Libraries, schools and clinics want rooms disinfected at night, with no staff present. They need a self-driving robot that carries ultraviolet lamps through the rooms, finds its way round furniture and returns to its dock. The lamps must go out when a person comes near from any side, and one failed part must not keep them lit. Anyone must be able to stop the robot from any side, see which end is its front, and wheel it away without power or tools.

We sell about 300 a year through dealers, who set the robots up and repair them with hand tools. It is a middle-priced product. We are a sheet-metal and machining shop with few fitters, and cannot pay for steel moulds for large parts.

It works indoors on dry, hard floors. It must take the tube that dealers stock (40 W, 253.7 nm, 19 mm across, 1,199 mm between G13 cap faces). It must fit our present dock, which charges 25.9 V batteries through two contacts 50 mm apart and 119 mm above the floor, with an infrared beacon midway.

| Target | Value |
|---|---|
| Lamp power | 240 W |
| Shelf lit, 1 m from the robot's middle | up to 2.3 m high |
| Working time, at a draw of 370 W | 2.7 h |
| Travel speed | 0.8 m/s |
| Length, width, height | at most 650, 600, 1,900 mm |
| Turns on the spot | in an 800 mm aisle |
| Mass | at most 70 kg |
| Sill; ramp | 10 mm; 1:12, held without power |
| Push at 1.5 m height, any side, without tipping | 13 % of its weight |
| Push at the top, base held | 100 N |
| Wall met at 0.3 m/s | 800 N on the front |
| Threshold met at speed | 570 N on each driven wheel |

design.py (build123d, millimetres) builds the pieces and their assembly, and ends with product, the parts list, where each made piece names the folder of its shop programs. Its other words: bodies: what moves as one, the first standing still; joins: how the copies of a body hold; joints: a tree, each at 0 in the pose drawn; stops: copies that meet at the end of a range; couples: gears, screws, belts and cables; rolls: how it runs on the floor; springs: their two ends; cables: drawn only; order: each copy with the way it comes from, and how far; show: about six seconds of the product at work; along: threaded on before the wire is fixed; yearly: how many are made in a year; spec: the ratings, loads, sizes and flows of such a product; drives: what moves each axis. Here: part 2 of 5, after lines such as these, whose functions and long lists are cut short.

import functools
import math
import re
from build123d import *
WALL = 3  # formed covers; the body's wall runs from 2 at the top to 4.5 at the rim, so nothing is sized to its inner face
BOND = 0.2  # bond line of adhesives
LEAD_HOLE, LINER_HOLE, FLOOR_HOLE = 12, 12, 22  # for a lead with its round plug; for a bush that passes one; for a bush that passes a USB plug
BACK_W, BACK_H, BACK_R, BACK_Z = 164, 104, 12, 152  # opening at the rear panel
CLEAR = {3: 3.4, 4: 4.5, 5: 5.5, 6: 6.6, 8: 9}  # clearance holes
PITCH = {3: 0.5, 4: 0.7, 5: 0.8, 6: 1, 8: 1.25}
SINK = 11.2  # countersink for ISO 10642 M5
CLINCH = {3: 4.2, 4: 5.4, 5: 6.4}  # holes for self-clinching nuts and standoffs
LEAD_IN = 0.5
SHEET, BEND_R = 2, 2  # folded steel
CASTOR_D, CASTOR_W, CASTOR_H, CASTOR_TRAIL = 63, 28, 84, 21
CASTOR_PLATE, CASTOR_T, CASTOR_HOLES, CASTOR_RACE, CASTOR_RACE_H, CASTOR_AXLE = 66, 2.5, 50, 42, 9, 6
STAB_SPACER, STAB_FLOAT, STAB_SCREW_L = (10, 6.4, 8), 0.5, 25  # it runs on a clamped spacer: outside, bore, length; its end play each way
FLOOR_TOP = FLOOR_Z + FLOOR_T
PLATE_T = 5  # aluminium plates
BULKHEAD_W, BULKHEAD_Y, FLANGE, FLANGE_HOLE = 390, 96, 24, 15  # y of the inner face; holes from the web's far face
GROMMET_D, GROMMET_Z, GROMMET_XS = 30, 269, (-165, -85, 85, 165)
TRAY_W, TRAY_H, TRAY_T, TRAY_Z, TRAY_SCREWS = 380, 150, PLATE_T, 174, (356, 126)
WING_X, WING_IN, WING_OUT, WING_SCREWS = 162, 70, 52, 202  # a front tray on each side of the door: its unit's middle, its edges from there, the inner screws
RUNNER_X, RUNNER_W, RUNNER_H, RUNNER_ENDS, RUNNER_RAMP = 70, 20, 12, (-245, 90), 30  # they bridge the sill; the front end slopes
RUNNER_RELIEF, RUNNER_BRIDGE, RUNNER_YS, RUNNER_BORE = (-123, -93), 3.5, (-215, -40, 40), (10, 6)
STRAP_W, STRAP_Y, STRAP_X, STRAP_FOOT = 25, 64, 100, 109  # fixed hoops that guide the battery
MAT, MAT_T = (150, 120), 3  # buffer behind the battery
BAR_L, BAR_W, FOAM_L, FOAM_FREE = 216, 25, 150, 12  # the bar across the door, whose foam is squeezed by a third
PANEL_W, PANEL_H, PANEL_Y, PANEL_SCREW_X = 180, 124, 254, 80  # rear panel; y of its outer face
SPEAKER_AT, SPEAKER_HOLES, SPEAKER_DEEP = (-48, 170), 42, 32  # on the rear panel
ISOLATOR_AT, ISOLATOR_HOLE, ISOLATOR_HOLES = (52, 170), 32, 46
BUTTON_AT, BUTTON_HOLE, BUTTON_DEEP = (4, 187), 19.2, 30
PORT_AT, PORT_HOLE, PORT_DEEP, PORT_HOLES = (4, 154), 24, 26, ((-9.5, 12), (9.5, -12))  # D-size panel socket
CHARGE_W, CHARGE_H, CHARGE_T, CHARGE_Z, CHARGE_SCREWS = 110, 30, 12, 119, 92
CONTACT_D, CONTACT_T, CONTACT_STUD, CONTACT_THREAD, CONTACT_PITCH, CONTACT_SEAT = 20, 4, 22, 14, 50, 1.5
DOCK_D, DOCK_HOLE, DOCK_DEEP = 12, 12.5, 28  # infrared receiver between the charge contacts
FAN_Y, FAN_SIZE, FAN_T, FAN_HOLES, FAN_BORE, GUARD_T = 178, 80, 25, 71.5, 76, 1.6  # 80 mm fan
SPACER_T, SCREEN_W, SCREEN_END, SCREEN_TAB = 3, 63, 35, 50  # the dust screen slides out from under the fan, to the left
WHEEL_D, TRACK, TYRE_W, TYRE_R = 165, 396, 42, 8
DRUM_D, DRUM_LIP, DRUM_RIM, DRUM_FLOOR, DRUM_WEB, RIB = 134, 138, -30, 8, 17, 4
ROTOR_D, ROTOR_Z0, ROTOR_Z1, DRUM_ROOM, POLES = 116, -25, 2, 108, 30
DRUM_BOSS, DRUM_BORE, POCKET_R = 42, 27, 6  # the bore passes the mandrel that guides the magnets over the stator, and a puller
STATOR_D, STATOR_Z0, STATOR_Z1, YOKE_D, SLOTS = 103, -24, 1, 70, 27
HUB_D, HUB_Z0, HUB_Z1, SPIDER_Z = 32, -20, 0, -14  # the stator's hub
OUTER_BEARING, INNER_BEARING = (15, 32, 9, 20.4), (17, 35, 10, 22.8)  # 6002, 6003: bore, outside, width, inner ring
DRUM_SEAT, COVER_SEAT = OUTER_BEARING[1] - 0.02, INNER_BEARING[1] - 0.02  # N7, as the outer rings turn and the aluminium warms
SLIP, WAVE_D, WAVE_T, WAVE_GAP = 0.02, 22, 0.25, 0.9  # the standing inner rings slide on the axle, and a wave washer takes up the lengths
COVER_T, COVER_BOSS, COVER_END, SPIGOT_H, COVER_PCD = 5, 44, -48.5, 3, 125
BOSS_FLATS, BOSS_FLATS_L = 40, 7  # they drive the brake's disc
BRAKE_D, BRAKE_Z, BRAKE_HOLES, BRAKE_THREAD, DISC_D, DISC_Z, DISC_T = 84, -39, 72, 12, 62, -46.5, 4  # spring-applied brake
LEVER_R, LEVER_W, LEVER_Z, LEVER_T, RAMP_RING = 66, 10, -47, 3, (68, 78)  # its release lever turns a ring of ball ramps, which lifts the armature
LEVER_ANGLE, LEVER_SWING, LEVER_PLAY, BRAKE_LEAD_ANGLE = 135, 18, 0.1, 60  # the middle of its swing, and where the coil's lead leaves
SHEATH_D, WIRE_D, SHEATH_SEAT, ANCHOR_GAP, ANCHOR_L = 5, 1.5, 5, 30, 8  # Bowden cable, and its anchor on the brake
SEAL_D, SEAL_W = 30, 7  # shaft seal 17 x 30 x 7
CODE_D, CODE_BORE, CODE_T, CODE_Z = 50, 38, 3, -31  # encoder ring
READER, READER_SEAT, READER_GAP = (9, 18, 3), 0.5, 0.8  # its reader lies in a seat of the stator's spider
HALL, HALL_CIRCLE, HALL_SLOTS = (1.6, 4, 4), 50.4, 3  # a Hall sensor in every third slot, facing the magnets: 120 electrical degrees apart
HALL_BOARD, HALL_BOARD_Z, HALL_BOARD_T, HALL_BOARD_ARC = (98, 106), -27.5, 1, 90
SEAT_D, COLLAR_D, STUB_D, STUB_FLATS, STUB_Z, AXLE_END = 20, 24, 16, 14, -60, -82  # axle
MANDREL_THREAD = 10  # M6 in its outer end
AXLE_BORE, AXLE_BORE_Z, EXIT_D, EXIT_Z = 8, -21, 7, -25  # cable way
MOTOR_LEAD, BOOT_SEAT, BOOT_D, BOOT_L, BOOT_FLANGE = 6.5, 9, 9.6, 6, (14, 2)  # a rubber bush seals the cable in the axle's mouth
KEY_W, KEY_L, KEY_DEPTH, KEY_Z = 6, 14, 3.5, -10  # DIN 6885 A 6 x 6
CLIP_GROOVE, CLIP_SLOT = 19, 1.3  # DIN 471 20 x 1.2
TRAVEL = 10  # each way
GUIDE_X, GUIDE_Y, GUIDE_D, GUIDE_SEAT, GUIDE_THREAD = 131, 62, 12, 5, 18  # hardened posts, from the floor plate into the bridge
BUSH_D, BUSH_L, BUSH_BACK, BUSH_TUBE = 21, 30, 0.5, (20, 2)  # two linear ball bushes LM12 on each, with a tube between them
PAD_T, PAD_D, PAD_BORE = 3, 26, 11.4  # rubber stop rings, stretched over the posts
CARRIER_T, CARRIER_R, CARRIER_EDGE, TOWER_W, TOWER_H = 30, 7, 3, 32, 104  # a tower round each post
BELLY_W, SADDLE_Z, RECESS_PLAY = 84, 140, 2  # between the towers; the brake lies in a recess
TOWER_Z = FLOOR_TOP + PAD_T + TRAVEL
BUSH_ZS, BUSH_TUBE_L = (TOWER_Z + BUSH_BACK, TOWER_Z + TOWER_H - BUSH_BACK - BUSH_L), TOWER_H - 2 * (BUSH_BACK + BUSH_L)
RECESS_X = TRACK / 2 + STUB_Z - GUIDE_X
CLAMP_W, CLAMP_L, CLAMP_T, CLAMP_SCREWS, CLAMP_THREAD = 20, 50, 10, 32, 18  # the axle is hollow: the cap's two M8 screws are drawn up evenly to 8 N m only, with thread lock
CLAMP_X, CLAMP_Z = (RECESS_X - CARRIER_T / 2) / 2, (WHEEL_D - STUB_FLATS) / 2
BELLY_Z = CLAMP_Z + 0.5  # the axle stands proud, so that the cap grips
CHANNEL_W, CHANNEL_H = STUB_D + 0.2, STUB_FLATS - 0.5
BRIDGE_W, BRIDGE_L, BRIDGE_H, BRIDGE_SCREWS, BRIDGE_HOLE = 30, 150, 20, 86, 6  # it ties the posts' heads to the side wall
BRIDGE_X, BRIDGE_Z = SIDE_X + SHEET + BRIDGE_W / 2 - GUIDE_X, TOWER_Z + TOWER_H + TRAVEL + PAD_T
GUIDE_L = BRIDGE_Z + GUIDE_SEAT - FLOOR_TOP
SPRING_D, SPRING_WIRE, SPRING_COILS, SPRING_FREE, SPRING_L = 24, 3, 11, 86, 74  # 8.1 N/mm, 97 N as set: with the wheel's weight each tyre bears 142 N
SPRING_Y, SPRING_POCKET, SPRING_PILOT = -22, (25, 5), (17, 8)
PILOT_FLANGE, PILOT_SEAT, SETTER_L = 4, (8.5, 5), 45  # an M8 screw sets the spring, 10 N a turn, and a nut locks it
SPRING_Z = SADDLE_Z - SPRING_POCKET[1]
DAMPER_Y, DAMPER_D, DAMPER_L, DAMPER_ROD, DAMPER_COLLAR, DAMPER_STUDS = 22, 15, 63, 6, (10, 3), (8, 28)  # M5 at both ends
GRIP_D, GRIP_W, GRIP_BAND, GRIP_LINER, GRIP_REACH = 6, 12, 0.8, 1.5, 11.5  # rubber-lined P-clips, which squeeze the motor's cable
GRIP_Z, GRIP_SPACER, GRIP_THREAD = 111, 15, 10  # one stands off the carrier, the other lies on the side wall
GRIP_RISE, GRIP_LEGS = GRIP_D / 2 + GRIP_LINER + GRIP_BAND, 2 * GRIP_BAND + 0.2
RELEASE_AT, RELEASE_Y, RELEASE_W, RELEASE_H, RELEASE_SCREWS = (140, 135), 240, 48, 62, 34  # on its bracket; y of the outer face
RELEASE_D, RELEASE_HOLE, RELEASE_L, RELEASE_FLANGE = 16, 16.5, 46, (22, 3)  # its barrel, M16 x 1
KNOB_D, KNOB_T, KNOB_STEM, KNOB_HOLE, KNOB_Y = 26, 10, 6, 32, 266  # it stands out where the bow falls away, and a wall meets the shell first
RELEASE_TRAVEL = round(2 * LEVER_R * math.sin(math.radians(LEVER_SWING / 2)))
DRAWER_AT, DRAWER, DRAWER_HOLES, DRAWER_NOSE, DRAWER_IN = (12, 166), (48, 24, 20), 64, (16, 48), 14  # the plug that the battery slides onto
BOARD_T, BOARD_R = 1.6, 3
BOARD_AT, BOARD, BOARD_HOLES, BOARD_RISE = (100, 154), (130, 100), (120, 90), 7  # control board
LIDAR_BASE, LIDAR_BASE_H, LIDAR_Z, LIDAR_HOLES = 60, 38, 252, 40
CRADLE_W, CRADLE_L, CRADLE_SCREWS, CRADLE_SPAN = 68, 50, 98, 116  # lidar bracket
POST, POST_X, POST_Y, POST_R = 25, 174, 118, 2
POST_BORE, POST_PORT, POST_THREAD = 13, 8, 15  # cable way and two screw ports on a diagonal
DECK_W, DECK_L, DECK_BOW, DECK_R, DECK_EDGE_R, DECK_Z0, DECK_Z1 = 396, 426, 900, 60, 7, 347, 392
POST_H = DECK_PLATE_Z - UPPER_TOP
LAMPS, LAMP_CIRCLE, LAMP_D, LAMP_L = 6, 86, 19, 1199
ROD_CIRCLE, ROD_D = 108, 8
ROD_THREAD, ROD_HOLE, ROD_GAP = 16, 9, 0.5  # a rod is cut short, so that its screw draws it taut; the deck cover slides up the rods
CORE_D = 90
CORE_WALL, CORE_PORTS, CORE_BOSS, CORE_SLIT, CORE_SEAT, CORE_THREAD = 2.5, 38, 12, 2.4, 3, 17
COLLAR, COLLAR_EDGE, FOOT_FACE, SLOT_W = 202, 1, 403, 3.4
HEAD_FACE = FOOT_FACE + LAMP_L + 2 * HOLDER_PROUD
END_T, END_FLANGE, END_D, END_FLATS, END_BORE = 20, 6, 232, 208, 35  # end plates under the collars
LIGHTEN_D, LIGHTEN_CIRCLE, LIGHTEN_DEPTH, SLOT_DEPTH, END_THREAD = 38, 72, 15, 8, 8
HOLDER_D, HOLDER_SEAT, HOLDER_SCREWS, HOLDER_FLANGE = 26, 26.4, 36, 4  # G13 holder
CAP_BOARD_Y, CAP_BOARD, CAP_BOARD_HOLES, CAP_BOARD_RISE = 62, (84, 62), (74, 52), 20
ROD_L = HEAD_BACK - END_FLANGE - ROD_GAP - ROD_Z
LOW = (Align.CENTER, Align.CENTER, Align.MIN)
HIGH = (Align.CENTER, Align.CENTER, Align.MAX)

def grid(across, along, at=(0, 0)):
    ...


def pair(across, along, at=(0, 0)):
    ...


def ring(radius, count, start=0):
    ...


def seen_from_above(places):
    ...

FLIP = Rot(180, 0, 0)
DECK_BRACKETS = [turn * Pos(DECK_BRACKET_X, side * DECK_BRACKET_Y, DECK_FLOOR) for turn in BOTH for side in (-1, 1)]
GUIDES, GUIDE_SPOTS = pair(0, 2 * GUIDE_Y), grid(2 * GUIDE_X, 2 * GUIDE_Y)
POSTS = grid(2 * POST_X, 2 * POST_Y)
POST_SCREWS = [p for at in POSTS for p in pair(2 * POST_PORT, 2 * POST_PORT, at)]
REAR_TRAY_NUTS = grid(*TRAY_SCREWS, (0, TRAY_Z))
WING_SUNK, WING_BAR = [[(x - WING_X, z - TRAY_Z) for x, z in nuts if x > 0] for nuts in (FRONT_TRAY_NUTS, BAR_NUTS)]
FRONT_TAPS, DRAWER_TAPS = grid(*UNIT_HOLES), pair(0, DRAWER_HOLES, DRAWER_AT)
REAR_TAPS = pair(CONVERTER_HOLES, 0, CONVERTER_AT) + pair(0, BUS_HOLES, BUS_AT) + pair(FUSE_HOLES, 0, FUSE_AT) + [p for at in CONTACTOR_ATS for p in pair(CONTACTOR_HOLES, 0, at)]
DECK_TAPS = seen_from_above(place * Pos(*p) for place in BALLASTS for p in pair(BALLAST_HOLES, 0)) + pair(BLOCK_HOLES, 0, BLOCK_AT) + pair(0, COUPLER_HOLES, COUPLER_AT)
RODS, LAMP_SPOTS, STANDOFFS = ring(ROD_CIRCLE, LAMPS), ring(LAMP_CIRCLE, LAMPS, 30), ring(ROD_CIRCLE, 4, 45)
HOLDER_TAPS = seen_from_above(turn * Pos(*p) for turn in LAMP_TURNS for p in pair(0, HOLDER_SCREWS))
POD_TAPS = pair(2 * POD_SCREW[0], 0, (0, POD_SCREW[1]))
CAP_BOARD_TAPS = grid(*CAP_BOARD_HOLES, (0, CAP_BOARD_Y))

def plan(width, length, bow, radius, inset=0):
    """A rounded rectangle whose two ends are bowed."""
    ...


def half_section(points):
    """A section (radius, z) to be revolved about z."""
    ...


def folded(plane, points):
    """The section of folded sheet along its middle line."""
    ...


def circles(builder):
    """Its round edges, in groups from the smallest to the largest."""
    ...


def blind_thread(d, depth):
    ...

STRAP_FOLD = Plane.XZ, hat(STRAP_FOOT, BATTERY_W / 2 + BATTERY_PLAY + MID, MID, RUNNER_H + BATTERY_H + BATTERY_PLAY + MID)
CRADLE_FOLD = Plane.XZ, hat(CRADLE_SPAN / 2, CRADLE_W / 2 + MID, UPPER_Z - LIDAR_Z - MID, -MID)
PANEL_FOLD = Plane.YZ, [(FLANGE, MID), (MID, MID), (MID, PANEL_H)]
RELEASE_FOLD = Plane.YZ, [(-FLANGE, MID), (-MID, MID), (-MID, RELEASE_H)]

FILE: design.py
def make_deck_plate():
    with BuildPart() as plate:
        with BuildSketch():
            add(plan(DECK_W, DECK_L, DECK_BOW, DECK_R, WALL + 2))
        extrude(amount=PLATE_T)
        for d, spots in ((LINER_HOLE, POSTS), (CLEAR[5], POST_SCREWS + STANDOFFS), (4, DECK_TAPS + seen_from_above(DECK_BRACKETS))):
            with Locations(*spots):
                Hole(d / 2)
    return plate.part


def post_section():
    with BuildSketch() as section:
        RectangleRounded(POST, POST, POST_R)
        Circle(POST_BORE / 2, mode=Mode.SUBTRACT)
        with Locations(*pair(2 * POST_PORT, 2 * POST_PORT)):
            Circle((5 - PITCH[5]) / 2, mode=Mode.SUBTRACT)
    return section.sketch


def make_deck_post():
    with BuildPart() as post:
        extrude(post_section(), amount=POST_H)
        with Locations(*[(x, y, z) for x, y in pair(2 * POST_PORT, 2 * POST_PORT) for z in (0, POST_H)]):
            Hole(5 / 2, POST_THREAD)
    return post.part


def make_front_tray():
    """The left one, about its unit's middle: y is the height, z points away from the bulkhead."""
    with BuildPart() as tray:
        with BuildSketch():
            with Locations(((WING_OUT - WING_IN) / 2, 0)):
                RectangleRounded(WING_IN + WING_OUT, TRAY_H, 6)
        extrude(amount=-TRAY_T)
        for d, spots in ((4, FRONT_TAPS), (CLEAR[5], WING_BAR)):
            with Locations(*spots):
                Hole(d / 2)
        with Locations(*WING_SUNK):
            CounterSinkHole(CLEAR[5] / 2, SINK / 2, counter_sink_angle=90)
    return tray.part


def drawer_window():
    with BuildSketch() as window:
        with Locations(DRAWER_AT):
            RectangleRounded(DRAWER_NOSE[0] + 2, DRAWER_NOSE[1] + 2, 2)
    return window.sketch


def make_rear_tray():
    """About the floor's level: y is the height, z points away from the bulkhead."""
    with BuildPart() as tray:
        with BuildSketch():
            with Locations((0, TRAY_Z)):
                RectangleRounded(TRAY_W, TRAY_H, 6)
            add(drawer_window(), mode=Mode.SUBTRACT)
        extrude(amount=-TRAY_T)
        for d, spots in ((CLEAR[5], REAR_TRAY_NUTS), (4, REAR_TAPS + DRAWER_TAPS), (CLINCH[3], grid(*BOARD_HOLES, BOARD_AT))):
            with Locations(*spots):
                Hole(d / 2)
    return tray.part


def make_battery_mat():
    with BuildPart() as mat:
        with BuildSketch():
            with Locations((0, TRAY_Z)):
                RectangleRounded(*MAT, 8)
            add(drawer_window(), mode=Mode.SUBTRACT)
        extrude(amount=-MAT_T)
    return mat.part


def make_battery_strap():
    with BuildPart() as strap:
        extrude(folded(*STRAP_FOLD), amount=STRAP_W / 2, both=True)
        with Locations(*pair(2 * STRAP_X, 0)):
            Hole(CLEAR[5] / 2)
    return strap.part


def make_battery_runner():
    front, rear = RUNNER_ENDS
    with BuildPart() as runner:
        with BuildSketch(Plane.YZ):
            Polygon((front, 0), (rear, 0), (rear, RUNNER_H), (front + RUNNER_H * math.tan(math.radians(RUNNER_RAMP)), RUNNER_H), align=None)
            with Locations((RUNNER_RELIEF[0], 0)):
                Rectangle(RUNNER_RELIEF[1] - RUNNER_RELIEF[0], RUNNER_H - RUNNER_BRIDGE, align=Align.MIN, mode=Mode.SUBTRACT)
        extrude(amount=RUNNER_W / 2, both=True)
        with Locations(*[(0, y, RUNNER_H) for y in RUNNER_YS]):
            CounterBoreHole(CLEAR[5] / 2, RUNNER_BORE[0] / 2, RUNNER_BORE[1])
    return runner.part


def make_battery_bar():
    with BuildPart() as bar:
        with BuildSketch():
            RectangleRounded(BAR_L, BAR_W, 4)
            with Locations(*pair(WING_SCREWS, 0)):
                Circle(CLEAR[5] / 2, mode=Mode.SUBTRACT)
        extrude(amount=PLATE_T)
    return bar.part


def make_fan_spacer():
    """The dust screen slides in its slot."""
    with BuildPart() as spacer:
        with BuildSketch():
            RectangleRounded(FAN_SIZE, FAN_SIZE, 4)
            with Locations((-SCREEN_END, 0)):
                RectangleRounded(2 * FAN_SIZE, SCREEN_W, 2, align=(Align.MIN, Align.CENTER), mode=Mode.SUBTRACT)
            with GridLocations(FAN_HOLES, FAN_HOLES, 2, 2):
                Circle(CLEAR[4] / 2, mode=Mode.SUBTRACT)
        extrude(amount=SPACER_T)
    return spacer.part


def make_lidar_cradle():
    with BuildPart() as cradle:
        extrude(folded(*CRADLE_FOLD), amount=CRADLE_L / 2, both=True)
        with Locations(*pair(CRADLE_SCREWS, 0), *pair(LIDAR_HOLES, 0)):
            Hole(CLEAR[4] / 2)
    return cradle.part


SPEAKER_BOLTS = grid(SPEAKER_HOLES, SPEAKER_HOLES, SPEAKER_AT)
PORT_SCREWS = [(PORT_AT[0] + x, PORT_AT[1] + z) for x, z in PORT_HOLES]
PANEL_BOLTS = pair(0, ISOLATOR_HOLES, ISOLATOR_AT)
CHARGE_BOLTS, CONTACTS = pair(CHARGE_SCREWS, 0, (0, CHARGE_Z)), pair(CONTACT_PITCH, 0, (0, CHARGE_Z))


def make_rear_panel():
    """Its origin lies on the floor plate, under the outer face, which looks to -y."""
    with BuildPart() as panel:
        extrude(folded(*PANEL_FOLD), amount=PANEL_W / 2, both=True)
        with BuildSketch(Plane.XZ.shift_origin((0, 0, -FLOOR_TOP))):
            for d, spots in (
                (ISOLATOR_HOLE, [ISOLATOR_AT]),
                (BUTTON_HOLE, [BUTTON_AT]),
                (PORT_HOLE, [PORT_AT]),
                (CONTACT_D, CONTACTS),
                (DOCK_HOLE, [(0, CHARGE_Z)]),
                (CLEAR[4], PANEL_BOLTS + CHARGE_BOLTS),
                (CLEAR[3], PORT_SCREWS + SPEAKER_BOLTS),
            ):
                with Locations(*spots):
                    Circle(d / 2)
            for z in (-18, -12, -6, 0, 6, 12, 18):  # speaker grille
                with Locations((SPEAKER_AT[0], SPEAKER_AT[1] + z)):
                    SlotOverall(round(math.sqrt(44**2 - 4 * z**2)), 3)
            with Locations(*pair(BACK_W - 28, 0, (0, CHARGE_Z))), GridLocations(7, 0, 3, 1):  # air outlet
                SlotOverall(CHARGE_H - 2, 4, rotation=90)
        extrude(amount=-SHEET, mode=Mode.SUBTRACT)
        with Locations(*pair(2 * PANEL_SCREW_X, 0, (0, FLANGE_HOLE))):
            Hole(CLEAR[5] / 2, 2 * SHEET)
    return panel.part


def make_release_bracket():
    """Its origin lies on the floor plate, under the outer face."""
    with BuildPart() as bracket:
        extrude(folded(*RELEASE_FOLD), amount=RELEASE_W / 2, both=True)
        with BuildSketch(Plane.XZ):
            with Locations((0, RELEASE_AT[1] - FLOOR_TOP)):
                Circle(RELEASE_HOLE / 2)
        extrude(amount=SHEET, mode=Mode.SUBTRACT)
        with Locations(*pair(RELEASE_SCREWS, 0, (0, -FLANGE_HOLE))):
            Hole(CLEAR[5] / 2, 2 * SHEET)
    return bracket.part


def make_charge_block():
    with BuildPart() as block:
        Box(CHARGE_W, CHARGE_H, CHARGE_T, align=LOW)
        with Locations(*[(x, y, CHARGE_T) for x, y in pair(CONTACT_PITCH, 0)]):
            CounterBoreHole(CLEAR[5] / 2, CONTACT_D / 2 + BOND, CONTACT_SEAT)
        with Locations(*pair(CHARGE_SCREWS, 0)):
            Hole(4 / 2)
        Hole(DOCK_HOLE / 2)
    return block.part


CONTACT_PROFILE = [(1.9, -CONTACT_STUD), (2.5, 0.6 - CONTACT_STUD), (2.5, 0), (CONTACT_D / 2, 0), (CONTACT_D / 2, CONTACT_T - 1), (CONTACT_D / 2 - 1, CONTACT_T)]  # M5 stud


def make_charge_contact():
    with BuildPart() as contact:
        revolve(half_section([(0, -CONTACT_STUD), *CONTACT_PROFILE, (0, CONTACT_T)]), Axis.Z)
    return contact.part


def make_control_board():
    with BuildPart() as board:
        with BuildSketch():
            RectangleRounded(*BOARD, BOARD_R)
            with GridLocations(*BOARD_HOLES, 2, 2):
                Circle(3.2 / 2, mode=Mode.SUBTRACT)
        extrude(amount=BOARD_T)
    return board.part


def make_cap_board():
    with BuildPart() as board:
        with BuildSketch():
            RectangleRounded(*CAP_BOARD, BOARD_R)
            with GridLocations(*CAP_BOARD_HOLES, 2, 2):
                Circle(3.2 / 2, mode=Mode.SUBTRACT)
        extrude(amount=BOARD_T)
    return board.part


# Suspension


BRAKE_SCREWS = pair(BRAKE_HOLES, 0, (0, WHEEL_D / 2))


GRIP_TAP = Pos(-CARRIER_T / 2, GRIP_REACH, GRIP_Z) * Rot(0, -90, 0)


def carrier_outline():
    """Seen from the left, about the floor under the axle: the belly, the two towers and the saddle between them."""
    inner, outer, top = GUIDE_Y - TOWER_W / 2, GUIDE_Y + TOWER_W / 2, TOWER_Z + TOWER_H
    half = [(BELLY_W / 2, BELLY_Z), (BELLY_W / 2, TOWER_Z), (outer, TOWER_Z), (outer, top), (inner, top), (inner, SADDLE_Z)]
    with BuildSketch() as outline:
        Polygon(*half, *[(-y, z) for y, z in half[::-1]], align=None)
        fillet(outline.vertices().filter_by_position(Axis.Y, TOWER_Z, SADDLE_Z).filter_by_position(Axis.X, -inner, inner), CARRIER_R)
        fillet(outline.vertices().group_by(Axis.Y)[0], CARRIER_EDGE)
    return outline.sketch


def carrier_recess():
    """For the brake; it is open below."""
    with BuildSketch() as recess:
        with Locations((0, WHEEL_D / 2)):
            RectangleRounded(BRAKE_D + 2 * RECESS_PLAY, BRAKE_D + 2 * RECESS_PLAY, 2 * CARRIER_R)
    return recess.sketch


def make_carrier():
    with BuildPart() as carrier:
        with BuildSketch(Plane.YZ):
            add(carrier_outline())
            with Locations(*BRAKE_SCREWS):
                Circle(CLEAR[5] / 2, mode=Mode.SUBTRACT)
        extrude(amount=CARRIER_T / 2, both=True)
        with Locations(*[(x, y, TOWER_Z) for x, y in GUIDES]):
            Hole(BUSH_D / 2)
        chamfer(circles(carrier)[-1], LEAD_IN)
        with BuildSketch(Plane.YZ.offset(RECESS_X)):
            add(carrier_recess())
        extrude(amount=CARRIER_T, mode=Mode.SUBTRACT)
        with Locations((0, 0, BELLY_Z)):
            Box(CARRIER_T, CHANNEL_W, CHANNEL_H, align=LOW, mode=Mode.SUBTRACT)
        with Locations(*[Pos(*p, BELLY_Z) * FLIP for p in pair(0, CLAMP_SCREWS, (CLAMP_X, 0))]):
            add(blind_thread(8, CLAMP_THREAD), mode=Mode.SUBTRACT)
        with Locations((0, SPRING_Y, SPRING_Z)):
            Cylinder(SPRING_POCKET[0] / 2, SPRING_L, align=LOW, mode=Mode.SUBTRACT)
        with Locations(Pos(0, DAMPER_Y, SADDLE_Z), GRIP_TAP):
            add(blind_thread(5, GRIP_THREAD), mode=Mode.SUBTRACT)
    return carrier.part


def make_clamp_cap():
    with BuildPart() as cap:
        Box(CLAMP_W, CLAMP_L, CLAMP_T, align=HIGH)
        with Locations(*pair(0, CLAMP_SCREWS)):
            Hole(CLEAR[8] / 2)
    return cap.part


def make_bush_tube():
    with BuildPart() as tube:
        Cylinder(BUSH_TUBE[0] / 2, BUSH_TUBE_L, align=LOW)
        Hole(BUSH_TUBE[0] / 2 - BUSH_TUBE[1])
    return tube.part


GUIDE_SEAT_D = GUIDE_D + 0.1  # the posts take their spacing from the carrier before their screws are drawn up


def make_bridge():
    """Its origin lies on the underside, midway between the posts."""
    with BuildPart() as bridge:
        with Locations((BRIDGE_X, 0)):
            Box(BRIDGE_W, BRIDGE_L, BRIDGE_H, align=LOW)
        with Locations(*[Pos(*p) * FLIP for p in GUIDES]):
            CounterSinkHole(GUIDE_SEAT_D / 2, GUIDE_SEAT_D / 2 + LEAD_IN, GUIDE_SEAT, counter_sink_angle=90)
        for d, spots in ((CLEAR[6], GUIDES), (8, [(0, SPRING_Y)]), (CLEAR[5], [(0, DAMPER_Y)])):
            with Locations(*spots):
                Hole(d / 2)
        with Locations(*[Pos(*p, BRIDGE_H / 2) * Rot(0, 90, 0) for p in pair(0, BRIDGE_SCREWS)]):
            Hole(BRIDGE_HOLE / 2)
    return bridge.part


PILOT_L = PILOT_FLANGE + SPRING_PILOT[1]
PILOT_PROFILE = [(SPRING_PILOT[0] / 2 - 1.5, -PILOT_L), (SPRING_PILOT[0] / 2, 1.5 - PILOT_L), (SPRING_PILOT[0] / 2, -PILOT_FLANGE), (SPRING_D / 2, -PILOT_FLANGE), (SPRING_D / 2, 0)]


def make_spring_pilot():
    """The setting screw's tip stands in its seat."""
    with BuildPart() as pilot:
        revolve(half_section([(0, -PILOT_L), *PILOT_PROFILE, (0, 0)]), Axis.Z)
        CounterSinkHole(PILOT_SEAT[0] / 2, PILOT_SEAT[0] / 2 + LEAD_IN, PILOT_SEAT[1], counter_sink_angle=90)
    return pilot.part


def make_stop_ring():
    with BuildPart() as pad:
        Cylinder(PAD_D / 2, PAD_T, align=LOW)
        Hole(PAD_BORE / 2)
    return pad.part


def make_spring():
    with BuildPart() as spring:
        Cylinder(SPRING_D / 2, SPRING_L, align=LOW)
        Hole(SPRING_D / 2 - SPRING_WIRE)
    return spring.part


# Hub motor


def eased(radius, z, outward, up):
    """The two corners of a lead-in chamfer on the edge (radius, z): first on the face, then on the diameter."""
    return [(radius - outward * LEAD_IN, z), (radius, z - up * LEAD_IN)]

INNER_BEARING_Z = CODE_Z - INNER_BEARING[2]
JOURNALS = [(bearing[0] - SLIP) / 2 for bearing in (OUTER_BEARING, INNER_BEARING)]  # g6
WAVE_Z, BOOT_Z = DRUM_FLOOR - WAVE_GAP, AXLE_END + BOOT_L + LEAD_IN
AXLE_OUTER = [
    *eased(JOURNALS[0], DRUM_WEB, 1, 1), (JOURNALS[0], WAVE_Z),
    *eased(SEAT_D / 2, WAVE_Z, 1, 1), (SEAT_D / 2, HUB_Z0), (COLLAR_D / 2, HUB_Z0),
]
AXLE_INNER = [
    *eased(STUB_D / 2, AXLE_END, 1, -1), (STUB_D / 2, STUB_Z), (JOURNALS[1], STUB_Z + 1), (JOURNALS[1], CODE_Z),
    (COLLAR_D / 2 - 1.5, CODE_Z), (COLLAR_D / 2, CODE_Z + 1.5),
]


def make_axle():
    mouth = [*eased(BOOT_SEAT / 2, AXLE_END, -1, -1), (BOOT_SEAT / 2, BOOT_Z), (AXLE_BORE / 2, BOOT_Z + 0.3 * (BOOT_SEAT - AXLE_BORE))]
    bore = [*mouth, (AXLE_BORE / 2, AXLE_BORE_Z), (0, AXLE_BORE_Z + 0.3 * AXLE_BORE), (0, DRUM_WEB)]
    with BuildPart() as axle:
        revolve(half_section(AXLE_OUTER + AXLE_INNER[::-1] + bore), Axis.Z)
        with BuildSketch(Plane.XY.offset(HUB_Z1)):
            Circle(SEAT_D)
            Circle(CLIP_GROOVE / 2, mode=Mode.SUBTRACT)
        extrude(amount=CLIP_SLOT, mode=Mode.SUBTRACT)
        with Locations(*[(x, y, STUB_Z) for x, y in pair(0, STUB_FLATS + STUB_D)]):
            Box(STUB_D, STUB_D, STUB_Z - AXLE_END, align=HIGH, mode=Mode.SUBTRACT)
        with BuildSketch(Plane.XZ.offset(SEAT_D / 2 - KEY_DEPTH)):
            with Locations((0, KEY_Z)):
                SlotOverall(KEY_L, KEY_W, rotation=90)
        extrude(amount=KEY_W, mode=Mode.SUBTRACT)
        with BuildSketch(Plane.XZ):
            with Locations((0, EXIT_Z)):
                Circle(EXIT_D / 2)
        extrude(amount=-COLLAR_D, mode=Mode.SUBTRACT)
        with Locations((0, 0, DRUM_WEB)):
            add(blind_thread(6, MANDREL_THREAD), mode=Mode.SUBTRACT)
    return axle.part


DRUM_OUTSIDE = [(DRUM_D / 2 - 1, TYRE_W / 2), (DRUM_D / 2, TYRE_W / 2 - 1), (DRUM_D / 2, -TYRE_W / 2), (DRUM_LIP / 2, -TYRE_W / 2), (DRUM_LIP / 2, DRUM_RIM)]
DRUM_INSIDE = [
    *eased(ROTOR_D / 2, DRUM_RIM, -1, -1), (ROTOR_D / 2, ROTOR_Z1), (DRUM_ROOM / 2, ROTOR_Z1), (DRUM_ROOM / 2, DRUM_FLOOR),
    *eased(DRUM_SEAT / 2, DRUM_FLOOR, -1, -1), (DRUM_SEAT / 2, DRUM_WEB), (DRUM_BORE / 2, DRUM_WEB),
]
COVER_SCREWS, COVER_THREAD = ring(COVER_PCD / 2, 6), 9


def drum_pockets():
    """Six pockets between the ribs."""
    with BuildSketch() as pockets:
        Circle(DRUM_ROOM / 2 - 2)
        Circle(DRUM_BOSS / 2, mode=Mode.SUBTRACT)
        with PolarLocations(0, 3, angular_range=180):
            Rectangle(DRUM_ROOM, RIB, mode=Mode.SUBTRACT)
        fillet(pockets.vertices(), POCKET_R)
    return pockets.sketch


def make_drum():
    with BuildPart() as drum:
        revolve(half_section([*DRUM_OUTSIDE, *DRUM_INSIDE, (DRUM_BORE / 2, TYRE_W / 2)]), Axis.Z)
        with BuildSketch(Plane.XY.offset(DRUM_FLOOR)):
            add(drum_pockets())
        extrude(amount=DRUM_WEB - DRUM_FLOOR, mode=Mode.SUBTRACT)
        with Locations(*[Pos(x, y, DRUM_RIM) * FLIP for x, y in COVER_SCREWS]):
            add(blind_thread(4, COVER_THREAD), mode=Mode.SUBTRACT)
    return drum.part


COVER_BACK, SPIGOT_D = DRUM_RIM - COVER_T, ROTOR_D - 0.06
COVER_OUTSIDE = [*eased(COVER_BOSS / 2, COVER_END, 1, -1), (COVER_BOSS / 2, COVER_BACK - 3), (COVER_BOSS / 2 + 3, COVER_BACK), *eased(DRUM_LIP / 2, COVER_BACK, 1, -1), (DRUM_LIP / 2, DRUM_RIM)]
COVER_SPIGOT = [*eased(SPIGOT_D / 2, DRUM_RIM + SPIGOT_H, 1, 1), (SPIGOT_D / 2, DRUM_RIM)]
COVER_INSIDE = [
    (DRUM_ROOM / 2, DRUM_RIM + SPIGOT_H), (DRUM_ROOM / 2, DRUM_RIM), (CODE_D / 2 + BOND, DRUM_RIM), (CODE_D / 2 + BOND, CODE_Z),
    *eased(COVER_SEAT / 2, CODE_Z, -1, 1), (COVER_SEAT / 2, INNER_BEARING_Z), (SEAL_D / 2, INNER_BEARING_Z), *eased(SEAL_D / 2, COVER_END, -1, -1)[::-1],
]


def make_motor_cover():
    with BuildPart() as cover:
        revolve(half_section(COVER_OUTSIDE + COVER_SPIGOT[::-1] + COVER_INSIDE), Axis.Z)
        with Locations(*COVER_SCREWS):
            Hole(CLEAR[4] / 2)
        with Locations(*[(x, y, COVER_END) for x, y in pair(0, BOSS_FLATS + COVER_BOSS)]):
            Box(COVER_BOSS, COVER_BOSS, BOSS_FLATS_L, align=LOW, mode=Mode.SUBTRACT)
    return cover.part


def make_tyre():
    with BuildPart() as tyre:
        Cylinder(WHEEL_D / 2, TYRE_W)
        Hole(DRUM_D / 2 + 0.05)
        chamfer(circles(tyre)[0], 1)
        fillet(circles(tyre)[-1], TYRE_R)
    return tyre.part


# Column


def end_outline():
    with BuildSketch() as outline:
        Circle(END_D / 2)
        Rectangle(2 * END_D, END_FLATS, mode=Mode.INTERSECT)
    return outline.sketch


@functools.cache
def end_plate():
    """What foot and head have in common; the back lies on z = 0."""
    with BuildPart() as plate:
        extrude(end_outline(), amount=END_FLANGE)
        Cylinder(COLLAR / 2, END_T, align=LOW)
        chamfer(plate.edges().group_by(Axis.Z)[-1], COLLAR_EDGE)
        with Locations((0, 0, END_T)):
            CounterBoreHole(END_BORE / 2, CORE_D / 2 + BOND, CORE_SEAT)
        for d, spots in ((HOLDER_SEAT, LAMP_SPOTS), (CLEAR[6], ring(CORE_PORTS, LAMPS))):
            with Locations(*spots):
                Hole(d / 2)
        with BuildSketch(Plane.XY.offset(END_T)):
            with PolarLocations(COLLAR / 2, LAMPS, 30):
                Rectangle(HOLDER_D / 2, SLOT_W)
        extrude(amount=-SLOT_DEPTH, mode=Mode.SUBTRACT)
        with PolarLocations(LIGHTEN_CIRCLE, LAMPS):
            Cylinder(LIGHTEN_D / 2, LIGHTEN_DEPTH, align=LOW, mode=Mode.SUBTRACT)
        with Locations(*[(x, y, END_FLANGE) for x, y in STANDOFFS]):
            CounterSinkHole(CLEAR[5] / 2, SINK / 2, END_FLANGE, counter_sink_angle=90)
        with Locations(*[Pos(*p) * FLIP for p in HOLDER_TAPS]):
            add(blind_thread(3, END_THREAD), mode=Mode.SUBTRACT)
    return plate.part


def make_column_foot():
    with BuildPart() as foot:
        add(end_plate())
        with Locations(*RODS):
            Hole(4 / 2)
    return foot.part


def make_column_head():
    with BuildPart() as head:
        add(end_plate())
        with Locations(*RODS):
            Hole(CLEAR[4] / 2)
        with Locations(*[Pos(*p) * FLIP for p in CAP_BOARD_TAPS + POD_TAPS]):
            add(blind_thread(3, END_THREAD), mode=Mode.SUBTRACT)
    return head.part


CORE_L = HEAD_FACE - FOOT_FACE + 2 * CORE_SEAT


def core_section():
    """A round tube with six open screw ports inside."""
    with BuildSketch() as section:
        Circle(CORE_D / 2)
        Circle(CORE_D / 2 - CORE_WALL, mode=Mode.SUBTRACT)
        with PolarLocations(CORE_PORTS, LAMPS):
            Circle(CORE_BOSS / 2)
        fillet([v for v in section.vertices() if abs(math.hypot(v.X, v.Y) - CORE_D / 2 + CORE_WALL) < 0.01], 1)
        with PolarLocations(CORE_PORTS, LAMPS):
            Circle((6 - PITCH[6]) / 2, mode=Mode.SUBTRACT)
            Rectangle(CORE_BOSS, CORE_SLIT, align=(Align.MAX, Align.CENTER), mode=Mode.SUBTRACT)
    return section.sketch


def make_core():
    with BuildPart() as core:
        extrude(core_section(), amount=CORE_L)
        with Locations(*[(x, y, z) for x, y in ring(CORE_PORTS, LAMPS) for z in (0, CORE_L)]):
            Hole(6 / 2, CORE_THREAD)
    return core.part


def make_guard_rod():
    with BuildPart() as rod:
        Cylinder(ROD_D / 2, ROD_L, align=LOW)
        with Locations(FLIP, Pos(0, 0, ROD_L)):
            add(blind_thread(4, ROD_THREAD), mode=Mode.SUBTRACT)
    return rod.part


# Bought: fasteners

KEY_SIZE = {3: 2.5, 4: 3, 5: 4, 6: 5, 8: 6}


def shank(d, length):
    return [(d / 2, 0.6 * PITCH[d] - length), (d / 2 - 0.6 * PITCH[d], -length), (0, -length)]


def make_cap_screw(d, length):
    """ISO 4762."""
    head = {3: 5.5, 4: 7, 5: 8.5, 6: 10, 8: 13}[d] / 2
    with BuildPart() as screw:
        revolve(half_section([(0, d), (head - 0.08 * d, d), (head, 0.9 * d), (head, 0), (d / 2, 0), *shank(d, length)]), Axis.Z)
        with BuildSketch(Plane.XY.offset(d)):
            RegularPolygon(KEY_SIZE[d] / 2, 6, major_radius=False)
        extrude(amount=-0.55 * d, mode=Mode.SUBTRACT)
    return screw.part


def make_button_screw(d, length):
    """ISO 7380."""
    with BuildPart() as screw:
        revolve(half_section([(0, 0.55 * d), (0.39 * d, 0.55 * d), (0.86 * d, 0.22 * d), (0.95 * d, 0.08 * d), (0.95 * d, 0), (d / 2, 0), *shank(d, length)]), Axis.Z)
        with BuildSketch(Plane.XY.offset(0.55 * d)):
            RegularPolygon(KEY_SIZE[d - 1] / 2, 6, major_radius=False)
        extrude(amount=-0.35 * d, mode=Mode.SUBTRACT)
    return screw.part


def make_flanged_screw(d, length):
    """ISO 7380-2."""
    with BuildPart() as screw:
        add(make_button_screw(d, length))
        Cylinder(1.175 * d, 0.2 * d, align=LOW)
    return screw.part


def make_hex_screw(length):
    """ISO 4017 M8."""
    with BuildPart() as screw:
        with BuildSketch():
            RegularPolygon(13 / 2, 6, major_radius=False)
        extrude(amount=5.3)
        revolve(half_section([(0, 0), (4, 0), *shank(8, length)]), Axis.Z)
    return screw.part


def make_sunk_screw(length):
    """ISO 10642 M5."""
    with BuildPart() as screw:
        revolve(half_section([(0, 0), (SINK / 2, 0), (2.5, 2.5 - SINK / 2), *shank(5, length)]), Axis.Z)
        with BuildSketch():
            RegularPolygon(1.5, 6, major_radius=False)
        extrude(amount=-2, mode=Mode.SUBTRACT)
    return screw.part


def make_rod_stud():
    with BuildPart() as rod:
        revolve(half_section([(0, 0), (2, 0), *shank(4, 20)]), Axis.Z)
    return rod.part


def make_nut(d, flats, height):
    with BuildPart() as nut:
        with BuildSketch():
            RegularPolygon(flats / 2, 6, major_radius=False)
            Circle(d / 2, mode=Mode.SUBTRACT)
        extrude(amount=height)
    return nut.part


def make_lock_nut(d):
    """ISO 10511."""
    flats, steel, height = {3: (5.5, 2.4, 4), 5: (8, 4.7, 6.2), 6: (10, 5.2, 7)}[d]
    with BuildPart() as nut:
        add(make_nut(d, flats, steel))
        with Locations((0, 0, steel)):
            Cone(0.47 * flats, 0.4 * flats, height - steel, align=LOW)
        Hole(d / 2)
    return nut.part


def make_grip_spacer():
    with BuildPart() as spacer:
        Cylinder(10 / 2, GRIP_SPACER, align=LOW)
        Hole(5.3 / 2)
    return spacer.part


def make_stabiliser_spacer():
    with BuildPart() as spacer:
        Cylinder(STAB_SPACER[0] / 2, STAB_SPACER[2], align=LOW)
        Hole(STAB_SPACER[1] / 2)
    return spacer.part


GRIP_BEND, GRIP_HOLE, GRIP_RIM, GRIP_RUN, GRIP_ARC = 1.5, 5.3, 1.2, 4, 275  # the P-clip's upper bend and screw hole; its rubber's rim, straight run and wrap


def make_grip_band():
    """Drawn shut; the cable runs along y, over the origin."""
    loop, bend, end = GRIP_RISE - GRIP_BAND / 2, GRIP_BEND + GRIP_BAND / 2, GRIP_REACH + GRIP_W / 2
    upper = GRIP_LEGS - GRIP_BAND / 2
    fall = math.degrees(math.asin((GRIP_RISE - upper - bend) / (loop + bend)))
    knee = (loop + bend) * math.cos(math.radians(fall))
    with BuildPart() as band:
        with BuildLine(Plane.XZ) as path:
            Line((end, GRIP_BAND / 2), (0, GRIP_BAND / 2))
            CenterArc((0, GRIP_RISE), loop, -90, -270 - fall)
            CenterArc((knee, upper + bend), bend, 180 - fall, 90 + fall)
            Line((knee, upper), (end, upper))
        with BuildSketch(Plane((end, 0, GRIP_BAND / 2), (0, 1, 0), (-1, 0, 0))):
            Rectangle(GRIP_W, GRIP_BAND)
        sweep(path=path.line)
        with Locations((GRIP_REACH, 0)):
            Hole(GRIP_HOLE / 2)
        fillet(band.edges().filter_by(Axis.Z).group_by(Axis.X)[-1], 0.4 * GRIP_W)
    return band.part


def make_grip_liner():
    """A channel that grips the band's edges; the screw presses its lips flat."""
    with BuildPart() as liner:
        with BuildSketch(Plane.YZ) as channel:
            with Locations((0, GRIP_LINER / 2)):
                Rectangle(GRIP_W + 2 * GRIP_RIM, GRIP_LINER + 2 * GRIP_BAND)
            with Locations((0, GRIP_BAND / 2)):
                Rectangle(GRIP_W + 0.1, GRIP_BAND + 0.1, mode=Mode.SUBTRACT)
            with Locations((0, -0.5)):
                Rectangle(GRIP_W - 4, GRIP_RIM, mode=Mode.SUBTRACT)
        extrude(amount=GRIP_RUN)
        revolve(channel.sketch, Axis((0, 0, GRIP_RISE), (0, 1, 0)), GRIP_ARC)
        split(bisect_by=Plane.XY)
    return liner.part


LUG_T, LUG_BARREL, LUG_L = 1, 5.6, 21.8  # ring terminal M5; its length from the stud's axis


def make_ring_terminal():
    with BuildPart() as lug:
        with BuildSketch():
            Circle(4.75)
            Rectangle(9, 4.8, align=(Align.MIN, Align.CENTER))
            Circle(5.3 / 2, mode=Mode.SUBTRACT)
        extrude(amount=LUG_T)
        with BuildSketch(Plane.YZ.offset(LUG_L)):
            with Locations((0, LUG_BARREL / 2)):
                Circle(6.7 / 2)  # the barrel in its sleeve
        extrude(amount=-13.5)
    return lug.part


def make_clinch_nut(d):
    with BuildPart() as nut:
        Cylinder({4: 7.9, 5: 8.7}[d] / 2, 2, align=LOW)
        Cylinder(CLINCH[d] / 2, 0.9, align=HIGH)
        Hole(d / 2)
    return nut.part


def make_clinch_standoff():
    with BuildPart() as standoff:
        Cylinder(CLINCH[3] / 2, TRAY_T + BOARD_RISE, align=LOW)
        Hole(3 / 2)
    return standoff.part


def make_hex_standoff(length):
    with BuildPart() as standoff:
        with BuildSketch():
            RegularPolygon(4, 6, major_radius=False)
        extrude(amount=length)
        with Locations((0, 0, 0), (0, 0, length)):
            Hole(5 / 2, 13)
    return standoff.part


def make_board_standoff():
    with BuildPart() as standoff:
        with BuildSketch():
            RegularPolygon(2.75, 6, major_radius=False)
        extrude(amount=CAP_BOARD_RISE)
        Cylinder(1.5, 6, align=HIGH)
        with Locations((0, 0, CAP_BOARD_RISE)):
            Hole(1.5, 6)
    return standoff.part


def make_grommet():
    with BuildPart() as grommet:
        with Locations((0, 0, 1), (0, 0, -SHEET - 1)):
            Cylinder(GROMMET_D / 2 + 2.5, 2)
        fillet(grommet.edges().filter_by(GeomType.CIRCLE), 0.8)
        Cylinder(GROMMET_D / 2, SHEET, align=HIGH)
        Hole(GROMMET_D / 2 - 3)
    return grommet.part


def make_cable_bush(hole):
    with BuildPart() as bush:
        Cylinder(hole / 2 + 0.8, 1.2, align=LOW)
        Cylinder(hole / 2, PLATE_T, align=HIGH)
        with Locations((0, 0, -PLATE_T)):
            Cone(hole / 2 - 0.3, hole / 2 + 0.4, 1.5, align=HIGH)  # barb
        Hole(hole / 2 - 0.8)
    return bush.part


def make_blanking_cap(head, shank):
    with BuildPart() as cap:
        Cylinder(head / 2, 1, align=LOW)
        fillet(cap.edges().sort_by(Axis.Z)[-1], 0.8)
        Cylinder(shank / 2, WALL, align=HIGH)
        chamfer(cap.edges().sort_by(Axis.Z)[0], LEAD_IN)
        Cylinder(shank / 2 - 1.5, WALL, align=HIGH, mode=Mode.SUBTRACT)
    return cap.part


def make_lead_sleeve():
    with BuildPart() as sleeve:
        Cylinder(EXIT_D / 2 - 0.03, 10, align=LOW)
        Hole(EXIT_D / 2 - 0.5)
    return sleeve.part


def make_axle_boot():
    """Its shank is oversize, so the seat closes it on the cable; its mouth is rounded for the bend."""
    with BuildPart() as boot:
        Cylinder(BOOT_D / 2, BOOT_L, align=LOW)
        chamfer(boot.edges().sort_by(Axis.Z)[-1], LEAD_IN)
        Cylinder(BOOT_FLANGE[0] / 2, BOOT_FLANGE[1], align=HIGH)
        Hole(MOTOR_LEAD / 2)
        fillet(circles(boot)[0].sort_by(Axis.Z)[0], BOOT_FLANGE[1])
    return boot.part


# Bought: running gear


def make_inner_ring(bearing):
    bore, _, width, shoulder = bearing
    with BuildPart() as race:
        Cylinder(shoulder / 2, width, align=LOW)
        Hole(bore / 2)
        chamfer(circles(race)[0], 0.3)
    return race.part


def make_outer_ring(bearing):
    _, outside, width, shoulder = bearing
    with BuildPart() as race:
        Cylinder(outside / 2, width, align=LOW)
        chamfer(race.edges().filter_by(GeomType.CIRCLE), 0.3)
        Hole(shoulder / 2 + 0.1)
        with Locations((0, 0, 0), (0, 0, width)):
            Hole(outside / 2 - 2.5, 0.4)  # the seals lie back
    return race.part


def make_ball_bush():
    """Its sleeve has the play of a bonded seat."""
    with BuildPart() as bush:
        Cylinder(BUSH_D / 2 - SLIP, BUSH_L, align=LOW)
        chamfer(bush.edges().filter_by(GeomType.CIRCLE), 0.4)
        with Locations((0, 0, 0), (0, 0, BUSH_L)):
            Hole(BUSH_D / 2 - 1.8, 0.6)  # the seals lie back
        Hole(GUIDE_D / 2 + SLIP)
    return bush.part


def make_guide_post():
    with BuildPart() as post:
        Cylinder(GUIDE_D / 2, GUIDE_L, align=LOW)
        chamfer(post.edges().filter_by(GeomType.CIRCLE), LEAD_IN)
        with Locations(FLIP, Pos(0, 0, GUIDE_L)):
            add(blind_thread(6, GUIDE_THREAD), mode=Mode.SUBTRACT)
    return post.part


ROD_IN = 35  # the damper's rod in its body, at mid stroke


def make_damper_body():
    with BuildPart() as body:
        revolve(half_section([(0, 0), (2.5, 0), *shank(5, DAMPER_STUDS[0])]), Axis.Z)
        Cylinder(DAMPER_D / 2, DAMPER_L, align=LOW)
        chamfer(circles(body)[-1], 1)
        with Locations((0, 0, DAMPER_L)):
            Hole(DAMPER_ROD / 2 + 0.03, ROD_IN + TRAVEL + 3)
    return body.part


def make_damper_rod():
    with BuildPart() as rod:
        revolve(half_section([(r, -z) for r, z in [(0, 0), (2.5, 0), *shank(5, DAMPER_STUDS[1])]]), Axis.Z)
        Cylinder(DAMPER_COLLAR[0] / 2, DAMPER_COLLAR[1], align=HIGH)
        Cylinder(DAMPER_ROD / 2, BRIDGE_Z - SADDLE_Z - DAMPER_L + ROD_IN, align=HIGH)
    return rod.part


def make_wave_washer():
    rise = (WAVE_GAP + 0.2 - WAVE_T) / 2
    rims = [Edge.make_spline([(x, y, rise + rise * math.cos(3 * math.atan2(y, x))) for x, y in ring(d / 2, 36)], periodic=True) for d in (OUTER_BEARING[0] + 0.2, WAVE_D)]
    with BuildPart() as washer:
        extrude(Face.make_surface_from_curves(*rims), amount=WAVE_T, dir=(0, 0, 1))
    return washer.part


LEVER_EYE = Rot(0, 0, LEVER_ANGLE + LEVER_SWING / 2) * Pos(LEVER_R, 0)
ANCHOR = Rot(0, 0, LEVER_ANGLE) * Pos(LEVER_R, -ANCHOR_GAP - ANCHOR_L, LEVER_Z + LEVER_T / 2) * Rot(90, 0, 0)  # z runs along the sheath
FERRULES = [Pos(x, y, -RELEASE_L) * FLIP for x, y in pair(SHEATH_D + 1, 0)]


def make_brake_body():
    boss, room, pilot = COVER_BOSS / 2 + 2, DISC_D / 2 + 1, INNER_BEARING[0] / 2 + 0.1
    inside = [(boss, BRAKE_Z), (boss, DISC_Z + DISC_T + 0.1), (room, DISC_Z + DISC_T + 0.1), (room, DISC_Z - 0.1), (boss, DISC_Z - 0.1), (boss, COVER_END - 1.5), (pilot + 1, COVER_END - 1.5), (pilot, COVER_END - 2.5), (pilot, STUB_Z)]
    with BuildPart() as brake:
        revolve(half_section([*inside, *eased(BRAKE_D / 2, STUB_Z, 1, -1), *eased(BRAKE_D / 2, BRAKE_Z, 1, 1)[::-1]]), Axis.Z)
        with Locations(*[(x, y, STUB_Z) for x, y in pair(BRAKE_HOLES, 0)]):
            Hole(5 / 2, BRAKE_THREAD)
        with BuildSketch(Plane.XY.offset(LEVER_Z - LEVER_PLAY)):  # the ramp ring's race, and the window that ends the lever's swing
            Circle(RAMP_RING[1] / 2 + LEVER_PLAY)
            with PolarLocations(0, 3, LEVER_ANGLE - LEVER_SWING / 2, LEVER_SWING, endpoint=True):
                Rectangle(BRAKE_D, LEVER_W, align=(Align.MIN, Align.CENTER))
            Circle(RAMP_RING[0] / 2 - LEVER_PLAY, mode=Mode.SUBTRACT)
        extrude(amount=LEVER_T + 2 * LEVER_PLAY, mode=Mode.SUBTRACT)
        with BuildSketch(Plane.XY.offset(LEVER_Z - LEAD_IN)):  # the anchor's arm
            with Locations(Rot(0, 0, LEVER_ANGLE - math.degrees(math.atan2(ANCHOR_GAP + ANCHOR_L / 2, LEVER_R)))):
                Rectangle(math.hypot(ANCHOR_GAP + ANCHOR_L / 2, LEVER_R), LEVER_W, align=(Align.MIN, Align.CENTER))
            Circle(BRAKE_D / 2 - 1, mode=Mode.SUBTRACT)
        extrude(amount=-LEVER_T)
        with Locations(ANCHOR):
            Box(LEVER_W, LEVER_W, ANCHOR_L, align=HIGH)
            CounterBoreHole(WIRE_D / 2 + 0.25, SHEATH_D / 2, SHEATH_SEAT, ANCHOR_L)
    return brake.part


def make_brake_lever():
    with BuildPart() as lever:
        with BuildSketch(Plane.XY.offset(LEVER_Z)):
            Circle(RAMP_RING[1] / 2)
            with Locations(LEVER_EYE):
                Rectangle(LEVER_R, LEVER_W, align=(Align.MAX, Align.CENTER))
                Circle(LEVER_W / 2)
                Circle(2, mode=Mode.SUBTRACT)  # for the wire's nipple
            Circle(RAMP_RING[0] / 2, mode=Mode.SUBTRACT)
        extrude(amount=LEVER_T)
    return lever.part


SLIDER, SLIDER_Z = (12, 4), -38  # the knob's end in its barrel, to which both wires are hooked


def make_release_barrel():
    with BuildPart() as barrel:
        Cylinder(RELEASE_FLANGE[0] / 2, RELEASE_FLANGE[1], align=LOW)
        chamfer(barrel.edges().sort_by(Axis.Z)[-1], 1)
        Cylinder(RELEASE_D / 2, RELEASE_L, align=HIGH)
        with Locations((0, 0, SLIDER_Z)):
            Cylinder(SLIDER[0] / 2 + 0.1, SLIDER[1] + RELEASE_TRAVEL, align=LOW, mode=Mode.SUBTRACT)
            Cylinder(KNOB_STEM / 2 + 0.05, RELEASE_L, align=LOW, mode=Mode.SUBTRACT)
        with Locations(*FERRULES):
            CounterBoreHole(WIRE_D / 2 + 0.25, SHEATH_D / 2, SHEATH_SEAT, RELEASE_L + SLIDER_Z)
    return barrel.part


def make_release_knob():
    face = KNOB_Y - RELEASE_Y
    with BuildPart() as knob:
        with Locations((0, 0, face)):
            Cylinder(KNOB_D / 2, KNOB_T, align=HIGH)
        fillet(knob.edges().filter_by(GeomType.CIRCLE), 2)
        with PolarLocations(KNOB_D / 2 + 1.5, 8):
            Hole(3, 2 * face)  # finger grips
        with Locations((0, 0, SLIDER_Z)):
            Cylinder(KNOB_STEM / 2, face - SLIDER_Z, align=LOW)
            Cylinder(SLIDER[0] / 2, SLIDER[1], align=LOW)
    return knob.part


def make_brake_disc():
    with BuildPart() as disc:
        with BuildSketch(Plane.XY.offset(DISC_Z)):
            Circle(DISC_D / 2)
        extrude(amount=DISC_T)
        with BuildSketch(Plane.XY.offset(DISC_Z)):
            Circle(COVER_BOSS / 2 + 0.05)
            Rectangle(DISC_D, BOSS_FLATS + 0.1, mode=Mode.INTERSECT)
        extrude(amount=DISC_T, mode=Mode.SUBTRACT)
    return disc.part


def make_shaft_seal():
    shaft, outside = INNER_BEARING[0] / 2, SEAL_D / 2 + 0.1  # its rubber rim is oversize
    section = [(outside - 0.5, 0), (outside, 0.7), (outside, SEAL_W - 0.7), (outside - 0.5, SEAL_W), (outside - 1.8, SEAL_W), (outside - 1.8, 2), (shaft + 2.2, 2), (shaft + 2.6, 6.4), (shaft + 1.5, 6.4), (shaft, 5), (shaft + 1.4, 2), (shaft + 1.5, 0)]
    with BuildPart() as seal:
        revolve(half_section(section), Axis.Z)
    return seal.part


def make_key():
    with BuildPart() as key:
        with BuildSketch():
            SlotOverall(KEY_L, KEY_W, rotation=90)
        extrude(amount=KEY_W)
    return key.part


def make_circlip():
    with BuildPart() as clip:
        with BuildSketch():
            with Locations((0, 0.5)):
                Circle(CLIP_GROOVE / 2 + 2.1)
            with Locations(*pair(7.6, 0, (0, -10.4))):
                RectangleRounded(4, 5, 1)
            Circle(CLIP_GROOVE / 2, mode=Mode.SUBTRACT)
            Rectangle(3.6, CLIP_GROOVE, align=(Align.CENTER, Align.MAX), mode=Mode.SUBTRACT)
            with Locations(*pair(7.6, 0, (0, -11.2))):
                Circle(1, mode=Mode.SUBTRACT)
        extrude(amount=1.2)
    return clip.part


TOOTH_W, COIL_W, COIL_L, COIL_CIRCLE, END_TURN = 4.4, 8, 12, 42.5, 5
READER_X, HALL_TURN = (CODE_D + CODE_BORE) / 4, Rot(0, 0, 180 / SLOTS)  # the middle sensor's slot
HALL_PLACES = [HALL_TURN * Rot(0, 0, k * HALL_SLOTS * 360 / SLOTS) * Pos(HALL_CIRCLE, 0, STATOR_Z0) for k in (-1, 0, 1)]


def make_stator_core():
    with BuildPart() as core:
        with BuildSketch(Plane.XY.offset(STATOR_Z0)):
            with PolarLocations(STATOR_D / 2, SLOTS):
                Rectangle((STATOR_D - YOKE_D) / 2 + 1, TOOTH_W, align=(Align.MAX, Align.CENTER))
                Rectangle(2.4, 9.6, align=(Align.MAX, Align.CENTER))
            Circle(STATOR_D / 2, mode=Mode.INTERSECT)
            Circle(YOKE_D / 2)
            Circle(YOKE_D / 2 - 5, mode=Mode.SUBTRACT)
        extrude(amount=STATOR_Z1 - STATOR_Z0)
        with Locations((0, 0, SPIDER_Z)):
            Cylinder(YOKE_D / 2 - 4, 5, align=LOW)
        with Locations((0, 0, HUB_Z0)):
            Cylinder(HUB_D / 2, HUB_Z1 - HUB_Z0, align=LOW)
        Hole(SEAT_D / 2 + 0.015)
        chamfer(circles(core)[0], 0.4)
        with Locations((0, -SEAT_D / 2, 0)):
            Box(KEY_W + 0.04, 5.6, 2 * HUB_D, mode=Mode.SUBTRACT)
        with Locations(*HALL_PLACES):
            Box(2 * HALL[0], HALL[1] + BOND, HALL[2], align=LOW, mode=Mode.SUBTRACT)  # notches in the tooth tips
        with Locations((READER_X, 0, SPIDER_Z)):
            Box(READER[0] + BOND, READER[1] + BOND, READER_SEAT, align=LOW, mode=Mode.SUBTRACT)
    return core.part


def make_winding():
    middle, stack = (STATOR_Z0 + STATOR_Z1) / 2, STATOR_Z1 - STATOR_Z0
    with BuildPart() as coil:
        with BuildSketch(Plane.YZ):
            RectangleRounded(COIL_W, stack + 2 * END_TURN, 3)
            Rectangle(TOOTH_W, stack, mode=Mode.SUBTRACT)
        extrude(amount=COIL_L / 2, both=True)
    with BuildPart() as winding:
        with BuildSketch(Plane.XY.offset(STATOR_Z0 - 1)):  # phase ring
            Circle(YOKE_D / 2 + 2.5)
            Circle(YOKE_D / 2 - 1, mode=Mode.SUBTRACT)
        extrude(amount=-2.5)
        with Locations((0, 0, middle)), PolarLocations(COIL_CIRCLE, SLOTS):
            add(coil.part)
    return winding.part


def make_hall_board():
    """It comes on the stator. Its sensors read the magnets themselves, so magnet ring, cover and encoder ring may stand at any angle."""
    with BuildPart() as board:
        inner, outer = [d / 2 for d in HALL_BOARD]
        section = half_section([(inner, HALL_BOARD_Z), (outer, HALL_BOARD_Z), (outer, HALL_BOARD_Z + HALL_BOARD_T), (inner, HALL_BOARD_Z + HALL_BOARD_T)])
        revolve(HALL_TURN * Rot(0, 0, -HALL_BOARD_ARC / 2) * section, Axis.Z, HALL_BOARD_ARC)
        with Locations(*HALL_PLACES):
            Box(*HALL, align=LOW)
            Box(0.4, 3, STATOR_Z0 - HALL_BOARD_Z, align=HIGH)  # three legs
    return board.part


def make_magnet_ring():
    with BuildPart() as rotor:
        with BuildSketch(Plane.XY.offset(ROTOR_Z0)):
            Circle(ROTOR_D / 2 - 0.05)
            Circle(STATOR_D / 2 + 0.5, mode=Mode.SUBTRACT)
            with PolarLocations(STATOR_D / 2, POLES):
                Rectangle(7, 0.8, mode=Mode.SUBTRACT)  # gaps between the magnets
        extrude(amount=ROTOR_Z1 - ROTOR_Z0)
        chamfer(circles(rotor)[-1], 0.4)
    return rotor.part


def make_encoder_ring():
    with BuildPart() as code:
        Cylinder(CODE_D / 2, CODE_T, align=LOW)
        Hole(CODE_BORE / 2)
    return code.part


def make_encoder_reader():
    with BuildPart() as reader:
        Box(*READER, align=HIGH)
        Box(7, 10, SPIDER_Z + READER_SEAT - CODE_Z - CODE_T - READER_GAP, align=HIGH)
    return reader.part


CASTOR_CROWN, CASTOR_AXLE_Z, CASTOR_HUB = -CASTOR_T - CASTOR_RACE_H, CASTOR_D / 2 - CASTOR_H, CASTOR_W + 2
